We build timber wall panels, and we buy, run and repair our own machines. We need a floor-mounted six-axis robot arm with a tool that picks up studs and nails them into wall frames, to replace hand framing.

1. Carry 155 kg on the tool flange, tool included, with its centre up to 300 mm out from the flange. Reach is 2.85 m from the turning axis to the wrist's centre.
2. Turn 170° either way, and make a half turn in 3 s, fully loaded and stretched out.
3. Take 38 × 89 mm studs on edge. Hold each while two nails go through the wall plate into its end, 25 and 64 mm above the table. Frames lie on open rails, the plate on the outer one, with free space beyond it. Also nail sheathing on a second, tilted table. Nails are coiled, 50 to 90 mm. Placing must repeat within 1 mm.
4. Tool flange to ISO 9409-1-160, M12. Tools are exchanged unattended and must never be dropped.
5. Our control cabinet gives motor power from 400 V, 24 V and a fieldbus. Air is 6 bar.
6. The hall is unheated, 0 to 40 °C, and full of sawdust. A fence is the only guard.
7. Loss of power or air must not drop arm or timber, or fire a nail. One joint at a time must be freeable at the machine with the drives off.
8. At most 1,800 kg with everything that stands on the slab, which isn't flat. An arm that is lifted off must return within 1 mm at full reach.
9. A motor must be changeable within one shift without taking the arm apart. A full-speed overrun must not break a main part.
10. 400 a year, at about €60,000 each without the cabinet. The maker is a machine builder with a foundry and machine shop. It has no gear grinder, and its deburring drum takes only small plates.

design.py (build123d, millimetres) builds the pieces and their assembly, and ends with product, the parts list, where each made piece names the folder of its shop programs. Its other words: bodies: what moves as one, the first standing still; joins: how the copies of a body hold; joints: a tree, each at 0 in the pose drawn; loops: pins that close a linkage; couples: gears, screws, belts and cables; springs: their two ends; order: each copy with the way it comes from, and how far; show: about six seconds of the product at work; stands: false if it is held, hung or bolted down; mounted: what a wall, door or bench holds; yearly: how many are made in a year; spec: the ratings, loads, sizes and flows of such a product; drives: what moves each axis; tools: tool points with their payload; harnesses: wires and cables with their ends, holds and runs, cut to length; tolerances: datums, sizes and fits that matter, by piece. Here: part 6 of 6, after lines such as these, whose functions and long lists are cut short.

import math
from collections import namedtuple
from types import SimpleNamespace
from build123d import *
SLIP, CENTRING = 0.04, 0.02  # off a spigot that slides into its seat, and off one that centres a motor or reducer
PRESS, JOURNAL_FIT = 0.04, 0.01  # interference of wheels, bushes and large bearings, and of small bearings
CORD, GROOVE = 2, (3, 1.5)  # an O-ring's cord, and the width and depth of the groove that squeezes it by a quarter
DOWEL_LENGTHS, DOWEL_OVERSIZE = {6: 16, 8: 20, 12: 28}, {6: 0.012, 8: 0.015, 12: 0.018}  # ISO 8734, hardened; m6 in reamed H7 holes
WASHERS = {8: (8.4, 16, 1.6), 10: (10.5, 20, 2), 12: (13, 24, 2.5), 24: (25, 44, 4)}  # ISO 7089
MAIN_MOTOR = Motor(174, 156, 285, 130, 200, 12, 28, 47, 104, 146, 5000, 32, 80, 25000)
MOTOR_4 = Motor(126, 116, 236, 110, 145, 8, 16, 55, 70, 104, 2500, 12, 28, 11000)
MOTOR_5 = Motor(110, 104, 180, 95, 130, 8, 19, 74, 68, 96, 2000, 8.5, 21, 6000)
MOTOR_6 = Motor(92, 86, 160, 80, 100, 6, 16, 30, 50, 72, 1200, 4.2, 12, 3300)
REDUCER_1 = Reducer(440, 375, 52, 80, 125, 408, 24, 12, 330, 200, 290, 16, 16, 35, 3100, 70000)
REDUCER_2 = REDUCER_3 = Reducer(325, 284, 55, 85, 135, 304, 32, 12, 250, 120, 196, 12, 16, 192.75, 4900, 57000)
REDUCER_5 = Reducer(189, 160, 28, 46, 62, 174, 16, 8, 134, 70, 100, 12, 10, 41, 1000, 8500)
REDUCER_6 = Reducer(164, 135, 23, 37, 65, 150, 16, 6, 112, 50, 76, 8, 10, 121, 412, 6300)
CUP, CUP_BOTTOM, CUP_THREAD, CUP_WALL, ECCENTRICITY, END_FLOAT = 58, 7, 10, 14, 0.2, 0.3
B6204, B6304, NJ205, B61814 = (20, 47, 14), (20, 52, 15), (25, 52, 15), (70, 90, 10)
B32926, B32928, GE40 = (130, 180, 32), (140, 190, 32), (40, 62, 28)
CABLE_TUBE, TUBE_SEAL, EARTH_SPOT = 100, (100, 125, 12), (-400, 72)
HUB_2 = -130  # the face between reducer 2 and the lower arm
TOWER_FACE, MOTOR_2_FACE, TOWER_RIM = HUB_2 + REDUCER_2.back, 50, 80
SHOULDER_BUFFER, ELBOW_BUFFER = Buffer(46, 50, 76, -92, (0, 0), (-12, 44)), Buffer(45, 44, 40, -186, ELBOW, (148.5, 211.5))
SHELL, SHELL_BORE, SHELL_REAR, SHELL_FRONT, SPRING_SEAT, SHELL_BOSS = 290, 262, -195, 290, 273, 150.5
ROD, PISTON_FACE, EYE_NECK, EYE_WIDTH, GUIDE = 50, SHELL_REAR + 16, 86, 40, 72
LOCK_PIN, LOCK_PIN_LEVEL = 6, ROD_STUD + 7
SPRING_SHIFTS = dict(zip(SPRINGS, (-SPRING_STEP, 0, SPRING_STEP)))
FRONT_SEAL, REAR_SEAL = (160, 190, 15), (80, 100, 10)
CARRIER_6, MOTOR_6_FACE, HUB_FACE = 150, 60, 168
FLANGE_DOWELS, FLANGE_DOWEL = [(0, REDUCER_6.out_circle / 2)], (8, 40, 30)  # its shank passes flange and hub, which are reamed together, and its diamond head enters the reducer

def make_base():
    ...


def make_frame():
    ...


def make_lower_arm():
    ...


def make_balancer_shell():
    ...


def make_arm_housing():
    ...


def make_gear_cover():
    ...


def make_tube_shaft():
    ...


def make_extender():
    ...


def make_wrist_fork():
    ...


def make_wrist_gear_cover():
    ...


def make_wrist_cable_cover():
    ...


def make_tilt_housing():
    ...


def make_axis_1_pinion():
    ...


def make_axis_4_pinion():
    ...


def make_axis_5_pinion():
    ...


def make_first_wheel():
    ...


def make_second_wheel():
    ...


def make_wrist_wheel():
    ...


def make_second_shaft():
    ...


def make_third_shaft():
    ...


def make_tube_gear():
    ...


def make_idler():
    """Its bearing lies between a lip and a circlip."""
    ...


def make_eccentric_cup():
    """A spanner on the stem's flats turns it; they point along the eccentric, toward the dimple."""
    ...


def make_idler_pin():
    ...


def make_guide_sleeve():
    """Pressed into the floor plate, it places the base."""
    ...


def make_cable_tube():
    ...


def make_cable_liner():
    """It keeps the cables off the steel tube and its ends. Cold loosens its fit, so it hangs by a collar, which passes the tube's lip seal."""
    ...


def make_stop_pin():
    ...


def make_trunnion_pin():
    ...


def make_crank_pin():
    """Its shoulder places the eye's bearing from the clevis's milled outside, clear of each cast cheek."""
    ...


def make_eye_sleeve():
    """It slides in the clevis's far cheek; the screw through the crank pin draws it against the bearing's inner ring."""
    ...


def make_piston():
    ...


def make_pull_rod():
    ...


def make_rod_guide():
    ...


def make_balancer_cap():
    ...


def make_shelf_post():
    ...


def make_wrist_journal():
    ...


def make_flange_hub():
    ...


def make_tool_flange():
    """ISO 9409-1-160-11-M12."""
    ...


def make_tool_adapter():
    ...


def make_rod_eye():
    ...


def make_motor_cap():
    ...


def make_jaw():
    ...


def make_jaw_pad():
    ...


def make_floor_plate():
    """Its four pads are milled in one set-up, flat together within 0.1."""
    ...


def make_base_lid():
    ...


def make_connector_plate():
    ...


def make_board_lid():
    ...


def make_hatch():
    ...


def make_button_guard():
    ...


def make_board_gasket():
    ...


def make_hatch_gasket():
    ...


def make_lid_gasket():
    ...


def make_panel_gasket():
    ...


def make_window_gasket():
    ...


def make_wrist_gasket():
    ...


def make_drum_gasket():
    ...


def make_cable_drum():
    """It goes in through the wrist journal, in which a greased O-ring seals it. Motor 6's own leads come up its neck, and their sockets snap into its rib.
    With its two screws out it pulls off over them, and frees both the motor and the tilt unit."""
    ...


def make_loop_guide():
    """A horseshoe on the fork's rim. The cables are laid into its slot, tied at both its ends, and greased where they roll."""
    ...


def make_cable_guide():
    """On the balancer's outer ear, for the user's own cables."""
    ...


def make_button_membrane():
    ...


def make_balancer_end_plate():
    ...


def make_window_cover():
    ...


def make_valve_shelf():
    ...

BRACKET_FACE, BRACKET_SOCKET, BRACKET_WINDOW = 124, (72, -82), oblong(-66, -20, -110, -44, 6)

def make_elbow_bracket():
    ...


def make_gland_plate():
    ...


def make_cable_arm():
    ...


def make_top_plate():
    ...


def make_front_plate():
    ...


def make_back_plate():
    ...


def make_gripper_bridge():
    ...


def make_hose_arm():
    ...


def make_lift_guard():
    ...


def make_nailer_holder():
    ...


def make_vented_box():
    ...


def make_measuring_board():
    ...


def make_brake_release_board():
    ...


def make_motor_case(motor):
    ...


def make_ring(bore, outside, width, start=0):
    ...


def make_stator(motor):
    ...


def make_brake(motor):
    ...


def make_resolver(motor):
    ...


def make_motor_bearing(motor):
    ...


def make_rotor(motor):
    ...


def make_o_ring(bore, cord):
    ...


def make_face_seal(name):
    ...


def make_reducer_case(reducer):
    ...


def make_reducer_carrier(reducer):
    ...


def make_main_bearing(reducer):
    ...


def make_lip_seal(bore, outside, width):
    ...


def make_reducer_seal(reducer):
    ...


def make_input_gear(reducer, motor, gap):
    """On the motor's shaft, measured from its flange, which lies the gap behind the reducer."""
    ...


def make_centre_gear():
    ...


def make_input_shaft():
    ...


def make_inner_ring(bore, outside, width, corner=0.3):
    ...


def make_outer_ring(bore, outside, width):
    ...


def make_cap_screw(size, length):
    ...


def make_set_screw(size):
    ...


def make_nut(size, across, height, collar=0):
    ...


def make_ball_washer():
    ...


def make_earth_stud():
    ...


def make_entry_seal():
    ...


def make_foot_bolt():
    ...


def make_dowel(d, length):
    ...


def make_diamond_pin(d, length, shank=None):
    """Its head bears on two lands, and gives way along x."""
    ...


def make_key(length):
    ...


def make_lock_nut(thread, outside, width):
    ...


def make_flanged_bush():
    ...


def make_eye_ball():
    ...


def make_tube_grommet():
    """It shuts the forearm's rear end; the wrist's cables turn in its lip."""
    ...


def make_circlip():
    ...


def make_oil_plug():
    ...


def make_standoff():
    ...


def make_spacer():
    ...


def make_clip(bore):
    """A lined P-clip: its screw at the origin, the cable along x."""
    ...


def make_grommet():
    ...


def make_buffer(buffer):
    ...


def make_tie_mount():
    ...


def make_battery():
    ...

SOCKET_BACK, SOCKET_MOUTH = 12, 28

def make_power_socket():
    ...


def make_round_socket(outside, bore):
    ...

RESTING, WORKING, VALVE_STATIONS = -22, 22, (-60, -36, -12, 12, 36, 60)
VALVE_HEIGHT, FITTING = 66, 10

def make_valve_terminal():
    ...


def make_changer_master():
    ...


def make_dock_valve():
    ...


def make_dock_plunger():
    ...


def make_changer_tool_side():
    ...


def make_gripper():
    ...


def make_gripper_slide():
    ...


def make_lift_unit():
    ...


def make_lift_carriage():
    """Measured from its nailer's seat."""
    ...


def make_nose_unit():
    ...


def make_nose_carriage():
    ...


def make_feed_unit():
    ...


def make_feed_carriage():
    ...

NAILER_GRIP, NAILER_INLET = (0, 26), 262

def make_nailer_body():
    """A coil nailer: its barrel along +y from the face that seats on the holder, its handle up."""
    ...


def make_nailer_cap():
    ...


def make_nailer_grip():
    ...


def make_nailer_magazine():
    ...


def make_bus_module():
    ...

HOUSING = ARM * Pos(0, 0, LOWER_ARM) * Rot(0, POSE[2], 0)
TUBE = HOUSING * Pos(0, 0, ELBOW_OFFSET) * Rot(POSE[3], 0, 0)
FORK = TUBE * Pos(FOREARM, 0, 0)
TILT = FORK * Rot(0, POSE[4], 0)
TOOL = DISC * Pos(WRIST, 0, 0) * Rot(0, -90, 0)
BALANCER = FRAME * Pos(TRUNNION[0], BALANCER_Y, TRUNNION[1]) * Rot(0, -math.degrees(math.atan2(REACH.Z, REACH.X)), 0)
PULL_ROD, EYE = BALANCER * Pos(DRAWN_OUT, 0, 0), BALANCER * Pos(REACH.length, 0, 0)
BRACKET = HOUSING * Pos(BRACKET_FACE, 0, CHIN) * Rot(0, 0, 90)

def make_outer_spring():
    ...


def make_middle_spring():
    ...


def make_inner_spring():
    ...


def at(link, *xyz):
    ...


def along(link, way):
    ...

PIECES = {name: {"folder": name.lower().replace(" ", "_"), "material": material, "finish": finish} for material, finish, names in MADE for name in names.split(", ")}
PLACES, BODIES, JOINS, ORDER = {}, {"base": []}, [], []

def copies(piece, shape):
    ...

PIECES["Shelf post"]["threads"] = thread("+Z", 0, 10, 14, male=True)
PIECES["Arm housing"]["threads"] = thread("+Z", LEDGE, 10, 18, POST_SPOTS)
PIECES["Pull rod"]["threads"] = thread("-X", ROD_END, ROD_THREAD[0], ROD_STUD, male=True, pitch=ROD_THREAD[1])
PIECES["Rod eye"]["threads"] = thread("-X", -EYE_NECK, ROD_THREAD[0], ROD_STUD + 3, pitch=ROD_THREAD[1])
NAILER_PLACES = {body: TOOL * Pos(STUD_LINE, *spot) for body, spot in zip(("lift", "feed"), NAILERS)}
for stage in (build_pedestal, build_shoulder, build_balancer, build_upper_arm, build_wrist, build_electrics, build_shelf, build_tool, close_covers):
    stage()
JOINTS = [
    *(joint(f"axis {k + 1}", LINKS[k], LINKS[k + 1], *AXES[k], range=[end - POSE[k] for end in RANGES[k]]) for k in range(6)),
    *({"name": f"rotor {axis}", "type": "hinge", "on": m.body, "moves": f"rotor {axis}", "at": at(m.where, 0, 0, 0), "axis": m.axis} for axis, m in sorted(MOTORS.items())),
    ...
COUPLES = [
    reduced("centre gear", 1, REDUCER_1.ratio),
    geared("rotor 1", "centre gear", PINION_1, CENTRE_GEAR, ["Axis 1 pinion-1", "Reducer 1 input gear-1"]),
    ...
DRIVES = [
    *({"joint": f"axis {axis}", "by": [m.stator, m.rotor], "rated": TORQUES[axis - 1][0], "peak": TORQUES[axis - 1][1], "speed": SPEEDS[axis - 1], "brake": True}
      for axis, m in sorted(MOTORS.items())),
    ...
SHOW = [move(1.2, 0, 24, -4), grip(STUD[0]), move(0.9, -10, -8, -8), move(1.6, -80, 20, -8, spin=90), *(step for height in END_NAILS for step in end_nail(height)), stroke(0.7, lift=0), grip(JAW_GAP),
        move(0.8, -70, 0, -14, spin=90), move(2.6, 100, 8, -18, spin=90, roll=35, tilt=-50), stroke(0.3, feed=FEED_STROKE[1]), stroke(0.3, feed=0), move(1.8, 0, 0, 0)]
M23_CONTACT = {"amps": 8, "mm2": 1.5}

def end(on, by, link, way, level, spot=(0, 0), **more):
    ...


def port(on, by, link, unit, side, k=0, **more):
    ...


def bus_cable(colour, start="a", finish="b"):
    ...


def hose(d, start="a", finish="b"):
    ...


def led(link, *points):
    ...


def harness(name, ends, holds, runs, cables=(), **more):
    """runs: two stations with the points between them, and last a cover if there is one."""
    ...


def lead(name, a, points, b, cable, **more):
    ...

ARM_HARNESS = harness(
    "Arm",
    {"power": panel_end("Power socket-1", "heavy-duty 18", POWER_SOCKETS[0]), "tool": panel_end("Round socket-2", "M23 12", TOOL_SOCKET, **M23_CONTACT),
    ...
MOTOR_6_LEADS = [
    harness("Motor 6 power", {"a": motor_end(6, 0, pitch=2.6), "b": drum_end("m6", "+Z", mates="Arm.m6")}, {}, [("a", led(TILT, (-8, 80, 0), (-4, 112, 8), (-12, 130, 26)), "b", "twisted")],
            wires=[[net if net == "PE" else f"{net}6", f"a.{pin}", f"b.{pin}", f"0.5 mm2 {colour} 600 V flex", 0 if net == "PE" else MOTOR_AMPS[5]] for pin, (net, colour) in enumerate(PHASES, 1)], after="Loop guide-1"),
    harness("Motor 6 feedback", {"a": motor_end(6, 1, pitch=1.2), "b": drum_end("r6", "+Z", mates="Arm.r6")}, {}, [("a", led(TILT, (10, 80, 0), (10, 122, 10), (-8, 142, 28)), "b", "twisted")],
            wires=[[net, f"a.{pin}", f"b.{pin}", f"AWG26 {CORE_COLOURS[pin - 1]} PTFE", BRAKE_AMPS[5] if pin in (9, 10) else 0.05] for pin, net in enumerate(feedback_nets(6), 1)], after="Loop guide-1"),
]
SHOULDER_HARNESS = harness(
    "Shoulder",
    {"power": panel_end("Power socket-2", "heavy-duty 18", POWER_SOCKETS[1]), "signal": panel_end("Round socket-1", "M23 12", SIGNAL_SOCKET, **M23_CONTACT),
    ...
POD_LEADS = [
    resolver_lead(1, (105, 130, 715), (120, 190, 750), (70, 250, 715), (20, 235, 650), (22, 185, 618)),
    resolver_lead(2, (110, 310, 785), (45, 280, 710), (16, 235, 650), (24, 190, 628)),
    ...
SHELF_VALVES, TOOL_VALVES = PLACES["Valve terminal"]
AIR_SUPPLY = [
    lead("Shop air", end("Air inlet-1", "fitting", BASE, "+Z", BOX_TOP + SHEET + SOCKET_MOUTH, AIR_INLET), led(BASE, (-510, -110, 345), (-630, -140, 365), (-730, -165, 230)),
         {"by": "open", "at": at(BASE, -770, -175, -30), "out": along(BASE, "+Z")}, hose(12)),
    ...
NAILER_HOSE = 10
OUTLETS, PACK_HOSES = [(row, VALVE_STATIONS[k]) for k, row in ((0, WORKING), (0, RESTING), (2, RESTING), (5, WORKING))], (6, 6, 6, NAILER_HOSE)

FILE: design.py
DRESS_PACK = harness(
    "Dress pack",
    {**{f"v{k}": end("Valve terminal-1", "fitting", SHELF_VALVES, "+Z", VALVE_HEIGHT, spot) for k, spot in enumerate(OUTLETS)},
     "c0": port("Dock valve-1", "fitting", TOOL, "dock", 0), **{f"c{k}": port("Changer master-1", "fitting", TOOL, "master", 0, k - 1) for k in range(1, len(OUTLETS))},
     "a": port("Valve terminal-1", "M12 power 4", SHELF_VALVES, "valves", 2), "b": port("Changer master-1", "M12 power 4", TOOL, "master", 1, exit=along(TOOL, "+X"))},
    {"shelf": "shelf out", "fork": "fork top dress", "tilt": "tilt dress", "tool": "adapter dress"},
    [*((f"v{k}", led(SHELF_VALVES, (x + 10, y + 8, 130), (x + 80, y + 45, 175 + 8 * k), (175, y / 2 + 50, 120), (205, 0, 35)), "shelf") for k, (x, y) in enumerate(OUTLETS)),
     ("a", [], "shelf"),
     ("shelf", led(HOUSING, (340, 80, 365), (430, 70, 310)) + led(TUBE, (600, 20, 125), (800, 5, 110), (960, 10, 128)), "fork", "black sleeve"),
     ("fork", led(FORK, (-200, 85, 135), (-130, 170, 100), (-45, 205, 30)) + led(TILT, (50, 198, -8)), "tilt", "black sleeve"),
     ("tilt", led(TOOL, (15, 190, -10), (90, 215, -50), (200, 230, -30), (245, 205, 50), (190, 160, 115), (80, 125, 100), (25, 114, 40)), "tool", "black sleeve"),
     *(("tool", led(TOOL, (35, 116, -65), (85, 112, -88), (160 + 6 * k, 70, -80), (185, 20 - 12 * (3 - k), -55)), f"c{k}") for k in range(4)),
     ("tool", led(TOOL, (35, 116, -65), (90, 128, -85), (155, 125, -65), (160, 85, -48)), "b")],
    [*(hose(d, f"v{k}", f"c{k}") for k, d in enumerate(PACK_HOSES)), bus_cable("red")])


def tool_valve(k, row):
    return end("Valve terminal-2", "fitting", TOOL_VALVES, "+Z", VALVE_HEIGHT, (row, VALVE_STATIONS[k]))


def sensor_lead(name, k, points, on, link, *socket):
    cable = {"kind": "3x0.25 robot cable grey", "d": 4, "from": "a", "to": "b",
             "cores": [["SENSOR_24V", "1", "1", "brown", 0.05], ["SENSOR_0V", "3", "3", "blue", 0.05], [f"INPUT{k + 1}", "4", "4", "black", 0.01]]}
    return lead(f"{name} sensor", port("Bus module-1", "M8 4", TOOL, "module", 1, k, keyed="numbered sleeves"), led(TOOL, *points), port(on, "M8 4", link, *socket), cable)

def tool_side(by, *which):
    return port("Changer tool side-1", by, TOOL, "tool side", *which)


def nailer_inlet(k, body):
    return end(f"Nailer body-{k}", "fitting", NAILER_PLACES[body], "+Z", NAILER_INLET, NAILER_GRIP)


TOOL_LEADS = [
    lead("Elbow bus", end("Round socket-3", "M23 12", BRACKET, "-Y", -SOCKET_MOUTH, BRACKET_SOCKET, **M23_CONTACT),
         led(HOUSING, (270, 90, -180), (305, 160, -30), (275, 225, 150), (200, 275, 340), (60, 305, 410), (-30, 280, 392)),
         port("Valve terminal-1", "M12 power 4", SHELF_VALVES, "valves", 1), bus_cable("orange")),
    lead("Tool bus", tool_side("M12 power 4", 0, 0), led(TOOL, (-105, -150, -85), (-45, -185, -120), (-70, -120, -165), (-135, -40, -160)),
         port("Valve terminal-2", "M12 power 4", TOOL_VALVES, "valves", 1), bus_cable("white")),
    lead("Module bus", port("Valve terminal-2", "M12 power 4", TOOL_VALVES, "valves", 2, exit=along(TOOL, "+X")), led(TOOL, (0, 62, -385)),
         port("Bus module-1", "M12 power 4", TOOL, "module", 0, 0, keyed="plug and socket"), bus_cable("white")),
    lead("Lift bus", port("Bus module-1", "M12 power 4", TOOL, "module", 0, 1, keyed="plug and socket"),
         led(TOOL, (80, 30, -400), (30, -120, -300), (-20, -215, -100), (-70, -250, 60), (-125, -272, 75)), port("Lift unit-1", "M12 power 4", TOOL, "lift", 0), bus_cable("white")),
    lead("Tool air", tool_side("fitting", 0, 2), led(TOOL, (-65, -110, -85), (-20, -135, -130), (-70, -120, -300), (-140, -85, -440), (-146, -45, -470)),
         port("Valve terminal-2", "fitting", TOOL_VALVES, "valves", 0), hose(6)),
    lead("Lift nailer air", tool_side("fitting", 0, 1), led(TOOL, (-85, -140, -60), (-20, -280, -50), (-10, -355, -170)), nailer_inlet(1, "lift"), hose(NAILER_HOSE)),
    lead("Feed nailer air", tool_side("fitting", 1), led(TOOL, (-105, 110, -55), (-65, 150, 20), (-14, 166, -15)), nailer_inlet(2, "feed"), hose(NAILER_HOSE)),
    lead("Lift trigger", tool_valve(2, WORKING), led(TOOL, (0, -35, -360), (100, -180, -390), (115, -280, -450), (85, -325, -470)), port("Nailer body-1", "fitting", NAILER_PLACES["lift"], "nailer", 0), hose(6)),
    lead("Feed trigger", tool_valve(3, WORKING), led(TOOL, (10, 25, -315), (90, 100, -280), (100, 165, -268), (70, 193, -266)), port("Nailer body-2", "fitting", NAILER_PLACES["feed"], "nailer", 0), hose(6)),
    *(lead(f"Gripper 1 {action}", tool_valve(0, row), led(TOOL, (-55 + 30 * k, -10 + 30 * k, -415), (-40 + 60 * k, 45, -480)),
           port("Gripper-1", "fitting", PLACES["Gripper"][0], "gripper", 0, k), hose(6)) for k, (action, row) in enumerate((("shut", RESTING), ("open", WORKING)))),
    *(lead(f"Gripper 2 {action}", tool_valve(1, row), led(TOOL, (-20 + 50 * k, 10 * k, -390), (-10 + 50 * k, 100, -470), (-38 + 60 * k, 200, -515)),
           port("Gripper-2", "fitting", PLACES["Gripper"][1], "gripper", 1, k), hose(6)) for k, (action, row) in enumerate((("shut", RESTING), ("open", WORKING)))),
    *(lead(f"Feed {action}", tool_valve(5, row), led(TOOL, (-60, -15 + 40 * k, -286), (-85, 40, -300 - 30 * k), (-135, 48, -318 - 30 * k)),
           port("Feed unit-1", "fitting", TOOL, "feed", 0, 1 - k), hose(6)) for k, (action, row) in enumerate((("back", RESTING), ("out", WORKING)))),
    *(lead(f"Nose {action}", tool_valve(4, row), led(TOOL, (-55 + 15 * k, -55 + 25 * k, -325), (-55 + 15 * k, -95, -400), (-85, -135, -480 - 28 * k)),
           port("Nose unit-1", "fitting", NAILER_PLACES["lift"], "nose", 0, 2 - k), hose(4)) for k, (action, row) in enumerate((("back", RESTING), ("out", WORKING)))),
    sensor_lead("Gripper 1", 0, [(105, 88, -440), (85, 70, -500)], "Gripper-1", PLACES["Gripper"][0], "gripper", 0, 2),
    sensor_lead("Gripper 2", 1, [(95, 110, -415), (80, 160, -495)], "Gripper-2", PLACES["Gripper"][1], "gripper", 1, 2),
    sensor_lead("Feed", 2, [(70, 85, -405), (-40, 95, -440), (-125, 105, -450)], "Feed unit-1", TOOL, "feed", 1),
    sensor_lead("Nose", 3, [(100, 40, -345), (40, -70, -390), (-50, -110, -470), (-90, -140, -555)], "Nose unit-1", NAILER_PLACES["lift"], "nose", 0, 0),
]
HARNESSES = [ARM_HARNESS, *MOTOR_6_LEADS, SHOULDER_HARNESS, *POD_LEADS, *AIR_SUPPLY, DRESS_PACK, *TOOL_LEADS]


if __name__ == "__main__":
    assembly = Compound(children=[
        *copies("Base", make_base()),  # Base
        *copies("Frame", make_frame()),  # Frame
        *copies("Lower arm", make_lower_arm()),  # Lower arm
        *copies("Balancer shell", make_balancer_shell()),  # Balancer shell
        *copies("Arm housing", make_arm_housing()),  # Arm housing
        *copies("Tube shaft", make_tube_shaft()),  # Tube shaft
        *copies("Extender", make_extender()),  # Extender
        *copies("Wrist fork", make_wrist_fork()),  # Wrist fork
        *copies("Tilt housing", make_tilt_housing()),  # Tilt housing
        *copies("Gear cover", make_gear_cover()),  # Gear cover
        *copies("Wrist gear cover", make_wrist_gear_cover()),  # Wrist gear cover
        *copies("Wrist cable cover", make_wrist_cable_cover()),  # Wrist cable cover
        *copies("Axis 1 pinion", make_axis_1_pinion()),  # Axis 1 pinion
        *copies("Axis 4 pinion", make_axis_4_pinion()),  # Axis 4 pinion
        *copies("Axis 5 pinion", make_axis_5_pinion()),  # Axis 5 pinion
        *copies("First wheel", make_first_wheel()),  # First wheel
        *copies("Second wheel", make_second_wheel()),  # Second wheel
        *copies("Wrist wheel", make_wrist_wheel()),  # Wrist wheel
        *copies("Second shaft", make_second_shaft()),  # Second shaft
        *copies("Third shaft", make_third_shaft()),  # Third shaft
        *copies("Tube gear", make_tube_gear()),  # Tube gear
        *copies("Idler", make_idler()),  # Idler
        *copies("Idler pin", make_idler_pin()),  # Idler pin
        *copies("Guide sleeve", make_guide_sleeve()),  # Guide sleeve
        *copies("Eye sleeve", make_eye_sleeve()),  # Eye sleeve
        *copies("Eccentric cup", make_eccentric_cup()),  # Eccentric cup
        *copies("O ring 55", make_o_ring(55, CORD)),  # O ring 55
        *copies("Ball washer", make_ball_washer()),  # Ball washer
        *copies("Cup nut", make_nut(CUP_THREAD, 16, 8.4)),  # Cup nut
        *copies("Cable liner", make_cable_liner()),  # Cable liner
        *copies("Piston", make_piston()),  # Piston
        *copies("Wrist journal", make_wrist_journal()),  # Wrist journal
        *copies("Stop pin", make_stop_pin()),  # Stop pin
        *copies("Trunnion pin", make_trunnion_pin()),  # Trunnion pin
        *copies("Crank pin", make_crank_pin()),  # Crank pin
        *copies("Rod guide", make_rod_guide()),  # Rod guide
        *copies("Rod eye", make_rod_eye()),  # Rod eye
        *copies("Flange hub", make_flange_hub()),  # Flange hub
        *copies("Pull rod", make_pull_rod()),  # Pull rod
        *copies("Tool flange", make_tool_flange()),  # Tool flange
        *copies("Outer spring", make_outer_spring()),  # Outer spring
        *copies("Middle spring", make_middle_spring()),  # Middle spring
        *copies("Inner spring", make_inner_spring()),  # Inner spring
        *copies("Floor plate", make_floor_plate()),  # Floor plate
        *copies("Cable arm", make_cable_arm()),  # Cable arm
        *copies("Base lid", make_base_lid()),  # Base lid
        *copies("Connector plate", make_connector_plate()),  # Connector plate
        *copies("Board lid", make_board_lid()),  # Board lid
        *copies("Hatch", make_hatch()),  # Hatch
        *copies("Hatch gasket", make_hatch_gasket()),  # Hatch gasket
        *copies("Button guard", make_button_guard()),  # Button guard
        *copies("Balancer end plate", make_balancer_end_plate()),  # Balancer end plate
        *copies("Balancer cap", make_balancer_cap()),  # Balancer cap
        *copies("Hose arm", make_hose_arm()),  # Hose arm
        *copies("Cable tube", make_cable_tube()),  # Cable tube
        *copies("Elbow bracket", make_elbow_bracket()),  # Elbow bracket
        *copies("Motor cap", make_motor_cap()),  # Motor cap
        *copies("Shelf post", make_shelf_post()),  # Shelf post
        *copies("Valve shelf", make_valve_shelf()),  # Valve shelf
        *copies("Tool adapter", make_tool_adapter()),  # Tool adapter
        *copies("Top plate", make_top_plate()),  # Top plate
        *copies("Front plate", make_front_plate()),  # Front plate
        *copies("Back plate", make_back_plate()),  # Back plate
        *copies("Gripper bridge", make_gripper_bridge()),  # Gripper bridge
        *copies("Lift guard", make_lift_guard()),  # Lift guard
        *copies("Nailer holder", make_nailer_holder()),  # Nailer holder
        *copies("Jaw", make_jaw()),  # Jaw
        *copies("Window cover", make_window_cover()),  # Window cover
        *copies("Button membrane", make_button_membrane()),  # Button membrane
        *copies("Board gasket", make_board_gasket()),  # Board gasket
        *copies("Lid gasket", make_lid_gasket()),  # Lid gasket
        *copies("Panel gasket", make_panel_gasket()),  # Panel gasket
        *copies("Window gasket", make_window_gasket()),  # Window gasket
        *copies("Wrist gasket", make_wrist_gasket()),  # Wrist gasket
        *copies("Drum gasket", make_drum_gasket()),  # Drum gasket
        *copies("Cable drum", make_cable_drum()),  # Cable drum
        *copies("Loop guide", make_loop_guide()),  # Loop guide
        *copies("O ring 57", make_o_ring(57, CORD)),  # O ring 57
        *copies("Cable guide", make_cable_guide()),  # Cable guide
        *copies("Gland plate", make_gland_plate()),  # Gland plate
        *copies("Jaw pad", make_jaw_pad()),  # Jaw pad
        *copies("Vented box", make_vented_box()),  # Vented box
        *copies("Measuring board", make_measuring_board()),  # Measuring board
        *copies("Brake release board", make_brake_release_board()),  # Brake release board
        *copies("Lip seal 100", make_lip_seal(*TUBE_SEAL)),  # Lip seal 100
        *copies("Reducer 1 input gear", make_centre_gear()),  # Reducer 1 input gear
        *copies("Reducer 1 case", make_reducer_case(REDUCER_1)),  # Reducer 1 case
        *copies("Reducer 1 carrier", make_reducer_carrier(REDUCER_1)),  # Reducer 1 carrier
        *copies("Reducer 1 main bearing", make_main_bearing(REDUCER_1)),  # Reducer 1 main bearing
        *copies("Reducer 1 lip seal", make_reducer_seal(REDUCER_1)),  # Reducer 1 lip seal
        *copies("O ring 372", make_o_ring(372, 2)),  # O ring 372
        *copies("Clip 12", make_clip(12)),  # Clip 12
        *copies("Clip 24", make_clip(24)),  # Clip 24
        *copies("Clip 22", make_clip(22)),  # Clip 22
        *copies("Earth stud", make_earth_stud()),  # Earth stud
        *copies("Base seal", make_face_seal("Base seal")),  # Base seal
        *copies("Cable tube seal", make_face_seal("Cable tube seal")),  # Cable tube seal
        *copies("Washer M24", make_ring(*WASHERS[24])),  # Washer M24
        *copies("Foot bolt", make_foot_bolt()),  # Foot bolt
        *copies("Power socket", make_power_socket()),  # Power socket
        *copies("Round socket", make_round_socket(27, 21)),  # Round socket
        *copies("Air inlet", make_round_socket(22, 12)),  # Air inlet
        *copies("Panel nut", make_nut(20, 24, 4)),  # Panel nut
        *copies("Clip 16", make_clip(16)),  # Clip 16
        *copies("Oil plug", make_oil_plug()),  # Oil plug
        *copies("Arm reducer input gear", make_input_gear(REDUCER_2, MAIN_MOTOR, MOTOR_2_FACE - HUB_2 - REDUCER_2.length)),  # Arm reducer input gear
        *copies("Arm reducer case", make_reducer_case(REDUCER_2)),  # Arm reducer case
        *copies("Arm reducer carrier", make_reducer_carrier(REDUCER_2)),  # Arm reducer carrier
        *copies("Arm reducer main bearing", make_main_bearing(REDUCER_2)),  # Arm reducer main bearing
        *copies("Arm reducer lip seal", make_reducer_seal(REDUCER_2)),  # Arm reducer lip seal
        *copies("O ring 281", make_o_ring(281, 2)),  # O ring 281
        *copies("Shoulder buffer", make_buffer(SHOULDER_BUFFER)),  # Shoulder buffer
        *copies("Elbow buffer", make_buffer(ELBOW_BUFFER)),  # Elbow buffer
        *copies("Tie mount", make_tie_mount()),  # Tie mount
        *copies("Clip 28", make_clip(28)),  # Clip 28
        *copies("Main motor case", make_motor_case(MAIN_MOTOR)),  # Main motor case
        *copies("Main motor stator", make_stator(MAIN_MOTOR)),  # Main motor stator
        *copies("Main motor rotor", make_rotor(MAIN_MOTOR)),  # Main motor rotor
        *copies("Main motor brake", make_brake(MAIN_MOTOR)),  # Main motor brake
        *copies("Main motor resolver", make_resolver(MAIN_MOTOR)),  # Main motor resolver
        *copies("Main motor bearing", make_motor_bearing(MAIN_MOTOR)),  # Main motor bearing
        *copies("O ring 127", make_o_ring(127, 2)),  # O ring 127
        *copies("Set screw M6", make_set_screw(6)),  # Set screw M6
        *copies("Trunnion bush", make_flanged_bush()),  # Trunnion bush
        *copies("Guide bush", make_ring(ROD + 2 * PRESS, 55 + PRESS, 40)),  # Guide bush
        *copies("Rod seal", make_lip_seal(ROD - SLIP, 60, 10)),  # Rod seal
        *copies("Lock pin", make_ring(LOCK_PIN - 2.4, LOCK_PIN + PRESS, EYE_WIDTH)),  # Lock pin
        *copies("Piston nut", make_nut(24, 36, 21.5, 7.2)),  # Piston nut
        *copies("Eye bearing inner ring", make_eye_ball()),  # Eye bearing inner ring
        *copies("Eye bearing outer ring", make_ring(53.06, GE40[1], 22, -11)),  # Eye bearing outer ring
        *copies("Washer M12", make_ring(*WASHERS[12])),  # Washer M12
        *copies("Front bearing inner ring", make_inner_ring(*B32928, 2)),  # Front bearing inner ring
        *copies("Front bearing outer ring", make_outer_ring(*B32928)),  # Front bearing outer ring
        *copies("Lip seal 160", make_lip_seal(*FRONT_SEAL)),  # Lip seal 160
        *copies("Rear bearing inner ring", make_inner_ring(*B32926)),  # Rear bearing inner ring
        *copies("Rear bearing outer ring", make_outer_ring(*B32926)),  # Rear bearing outer ring
        *copies("Tube nut", make_lock_nut(130, 175, 21)),  # Tube nut
        *copies("Bearing 6204 inner ring", make_inner_ring(*B6204)),  # Bearing 6204 inner ring
        *copies("Bearing 6204 outer ring", make_outer_ring(*B6204)),  # Bearing 6204 outer ring
        *copies("Circlip", make_circlip()),  # Circlip
        *copies("Bearing 6304 inner ring", make_inner_ring(*B6304)),  # Bearing 6304 inner ring
        *copies("Bearing 6304 outer ring", make_outer_ring(*B6304)),  # Bearing 6304 outer ring
        *copies("Roller bearing inner ring", make_inner_ring(*NJ205)),  # Roller bearing inner ring
        *copies("Roller bearing outer ring", make_outer_ring(*NJ205)),  # Roller bearing outer ring
        *copies("Tube gear seal", make_face_seal("Tube gear seal")),  # Tube gear seal
        *copies("Key 14", make_key(14)),  # Key 14
        *copies("Key 20", make_key(20)),  # Key 20
        *copies("Dowel 8", make_dowel(8, DOWEL_LENGTHS[8])),  # Dowel 8
        *copies("Dowel 6", make_dowel(6, DOWEL_LENGTHS[6])),  # Dowel 6
        *copies("Diamond pin 8", make_diamond_pin(8, DOWEL_LENGTHS[8])),  # Diamond pin 8
        *copies("Diamond pin 6", make_diamond_pin(6, DOWEL_LENGTHS[6])),  # Diamond pin 6
        *copies("Flange dowel", make_diamond_pin(*FLANGE_DOWEL)),  # Flange dowel
        *copies("Lip seal 80", make_lip_seal(*REAR_SEAL)),  # Lip seal 80
        *copies("Gear cover seal", make_face_seal("Gear cover seal")),  # Gear cover seal
        *copies("Motor 4 case", make_motor_case(MOTOR_4)),  # Motor 4 case
        *copies("Motor 4 stator", make_stator(MOTOR_4)),  # Motor 4 stator
        *copies("Motor 4 rotor", make_rotor(MOTOR_4)),  # Motor 4 rotor
        *copies("Motor 4 brake", make_brake(MOTOR_4)),  # Motor 4 brake
        *copies("Motor 4 resolver", make_resolver(MOTOR_4)),  # Motor 4 resolver
        *copies("Motor 4 bearing", make_motor_bearing(MOTOR_4)),  # Motor 4 bearing
        *copies("O ring 107", make_o_ring(107, 2)),  # O ring 107
        *copies("Set screw M5", make_set_screw(5)),  # Set screw M5
        *copies("Washer M8", make_ring(*WASHERS[8])),  # Washer M8
        *copies("Reducer 6 input gear", make_input_gear(REDUCER_6, MOTOR_6, CARRIER_6 - MOTOR_6_FACE - REDUCER_6.length)),  # Reducer 6 input gear
        *copies("Reducer 6 case", make_reducer_case(REDUCER_6)),  # Reducer 6 case
        *copies("Reducer 6 carrier", make_reducer_carrier(REDUCER_6)),  # Reducer 6 carrier
        *copies("Reducer 6 main bearing", make_main_bearing(REDUCER_6)),  # Reducer 6 main bearing
        *copies("Reducer 6 lip seal", make_reducer_seal(REDUCER_6)),  # Reducer 6 lip seal
        *copies("O ring 132", make_o_ring(132, 2)),  # O ring 132
        *copies("Grommet", make_grommet()),  # Grommet
        *copies("Tube grommet", make_tube_grommet()),  # Tube grommet
        *copies("Motor 6 case", make_motor_case(MOTOR_6)),  # Motor 6 case
        *copies("Motor 6 stator", make_stator(MOTOR_6)),  # Motor 6 stator
        *copies("Motor 6 rotor", make_rotor(MOTOR_6)),  # Motor 6 rotor
        *copies("Motor 6 brake", make_brake(MOTOR_6)),  # Motor 6 brake
        *copies("Motor 6 resolver", make_resolver(MOTOR_6)),  # Motor 6 resolver
        *copies("Motor 6 bearing", make_motor_bearing(MOTOR_6)),  # Motor 6 bearing
        *copies("O ring 77", make_o_ring(77, 2)),  # O ring 77
        *copies("Tilt seal", make_face_seal("Tilt seal")),  # Tilt seal
        *copies("Support bearing inner ring", make_inner_ring(*B61814)),  # Support bearing inner ring
        *copies("Support bearing outer ring", make_outer_ring(*B61814)),  # Support bearing outer ring
        *copies("Reducer 5 input gear", make_input_shaft()),  # Reducer 5 input gear
        *copies("Reducer 5 case", make_reducer_case(REDUCER_5)),  # Reducer 5 case
        *copies("Reducer 5 carrier", make_reducer_carrier(REDUCER_5)),  # Reducer 5 carrier
        *copies("Reducer 5 main bearing", make_main_bearing(REDUCER_5)),  # Reducer 5 main bearing
        *copies("Reducer 5 lip seal", make_reducer_seal(REDUCER_5)),  # Reducer 5 lip seal
        *copies("O ring 157", make_o_ring(157, 2)),  # O ring 157
        *copies("Motor 5 case", make_motor_case(MOTOR_5)),  # Motor 5 case
        *copies("Motor 5 stator", make_stator(MOTOR_5)),  # Motor 5 stator
        *copies("Motor 5 rotor", make_rotor(MOTOR_5)),  # Motor 5 rotor
        *copies("Motor 5 brake", make_brake(MOTOR_5)),  # Motor 5 brake
        *copies("Motor 5 resolver", make_resolver(MOTOR_5)),  # Motor 5 resolver
        *copies("Motor 5 bearing", make_motor_bearing(MOTOR_5)),  # Motor 5 bearing
        *copies("O ring 92", make_o_ring(92, 2)),  # O ring 92
        *copies("Wrist cover seal", make_face_seal("Wrist cover seal")),  # Wrist cover seal
        *copies("Clip 20", make_clip(20)),  # Clip 20
        *copies("Valve terminal", make_valve_terminal()),  # Valve terminal
        *copies("Dowel 12", make_diamond_pin(12, DOWEL_LENGTHS[12])),  # Dowel 12
        *copies("Changer master", make_changer_master()),  # Changer master
        *copies("Dock valve", make_dock_valve()),  # Dock valve
        *copies("Dock plunger", make_dock_plunger()),  # Dock plunger
        *copies("Changer tool side", make_changer_tool_side()),  # Changer tool side
        *copies("Lift unit", make_lift_unit()),  # Lift unit
        *copies("Lift carriage", make_lift_carriage()),  # Lift carriage
        *copies("Nose unit", make_nose_unit()),  # Nose unit
        *copies("Nose carriage", make_nose_carriage()),  # Nose carriage
        *copies("Nailer body", make_nailer_body()),  # Nailer body
        *copies("Nailer cap", make_nailer_cap()),  # Nailer cap
        *copies("Nailer grip", make_nailer_grip()),  # Nailer grip
        *copies("Nailer magazine", make_nailer_magazine()),  # Nailer magazine
        *copies("Feed unit", make_feed_unit()),  # Feed unit
        *copies("Feed carriage", make_feed_carriage()),  # Feed carriage
        *copies("Gripper slide", make_gripper_slide()),  # Gripper slide
        *copies("Gripper", make_gripper()),  # Gripper
        *copies("Bus module", make_bus_module()),  # Bus module
        *copies("Insert M4", make_ring(4, 5, 8, -8)),  # Insert M4
        *copies("Standoff", make_standoff()),  # Standoff
        *copies("Entry seal", make_entry_seal()),  # Entry seal
        *copies("Battery", make_battery()),  # Battery
        *copies("Spacer", make_spacer()),  # Spacer
        *copies("Screw M3x6", make_cap_screw(3, 6)),  # Screw M3x6
        *copies("Screw M3x8", make_cap_screw(3, 8)),  # Screw M3x8
        *copies("Screw M4x10", make_cap_screw(4, 10)),  # Screw M4x10
        *copies("Screw M4x12", make_cap_screw(4, 12)),  # Screw M4x12
        *copies("Screw M4x25", make_cap_screw(4, 25)),  # Screw M4x25
        *copies("Screw M5x20", make_cap_screw(5, 20)),  # Screw M5x20
        *copies("Screw M5x25", make_cap_screw(5, 25)),  # Screw M5x25
        *copies("Screw M5x40", make_cap_screw(5, 40)),  # Screw M5x40
        *copies("Screw M6x12", make_cap_screw(6, 12)),  # Screw M6x12
        *copies("Screw M6x16", make_cap_screw(6, 16)),  # Screw M6x16
        *copies("Screw M6x20", make_cap_screw(6, 20)),  # Screw M6x20
        *copies("Screw M6x25", make_cap_screw(6, 25)),  # Screw M6x25
        *copies("Screw M6x30", make_cap_screw(6, 30)),  # Screw M6x30
        *copies("Screw M8x16", make_cap_screw(8, 16)),  # Screw M8x16
        *copies("Screw M8x25", make_cap_screw(8, 25)),  # Screw M8x25
        *copies("Screw M8x30", make_cap_screw(8, 30)),  # Screw M8x30
        *copies("Screw M8x35", make_cap_screw(8, 35)),  # Screw M8x35
        *copies("Screw M8x40", make_cap_screw(8, 40)),  # Screw M8x40
        *copies("Screw M10x30", make_cap_screw(10, 30)),  # Screw M10x30
        *copies("Screw M10x35", make_cap_screw(10, 35)),  # Screw M10x35
        *copies("Screw M10x40", make_cap_screw(10, 40)),  # Screw M10x40
        *copies("Screw M10x50", make_cap_screw(10, 50)),  # Screw M10x50
        *copies("Screw M10x60", make_cap_screw(10, 60)),  # Screw M10x60
        *copies("Screw M12x30", make_cap_screw(12, 30)),  # Screw M12x30
        *copies("Screw M12x50", make_cap_screw(12, 50)),  # Screw M12x50
        *copies("Screw M12x60", make_cap_screw(12, 60)),  # Screw M12x60
        *copies("Screw M12x120", make_cap_screw(12, 120)),  # Screw M12x120
        *copies("Screw M16x60", make_cap_screw(16, 60)),  # Screw M16x60
    ])

product = {
    "name": "Timber framing robot",
    "yearly": 400,
    "pieces": PIECES,
    "bodies": BODIES,
    "joins": JOINS,
    "joints": JOINTS,
    "couples": COUPLES,
    "loops": [{"between": ["pull rod", "lower arm"], "at": at(EYE, 0, 0, 0), "axis": along(EYE, "+Y")}],
    "springs": [{"copy": f"{name}-1", "from": ["balancer", at(BALANCER, SPRING_SEAT + shift, 0, 0)], "to": ["pull rod", at(PULL_ROD, PISTON_FACE + shift, 0, 0)]}
                for name, shift in SPRING_SHIFTS.items()],
    "drives": DRIVES,
    "tools": [{"on": "Tool flange-1", "at": at(TOOL, 0, 0, 0), "payload_kg": 155}],  # the framing tool counts toward it
    "tolerances": {"together": [["Tube shaft", "Tube gear"], ["Tool flange", "Flange hub"]]},
    "harnesses": HARNESSES,
    "order": ORDER,
    "show": SHOW,
    "stands": False,
    "mounted": ["Floor plate-1"],
    "spec": {"grams": 1500000, "volts": 400, "mates": [["Tool flange-1", "PCD 160"]]},
}
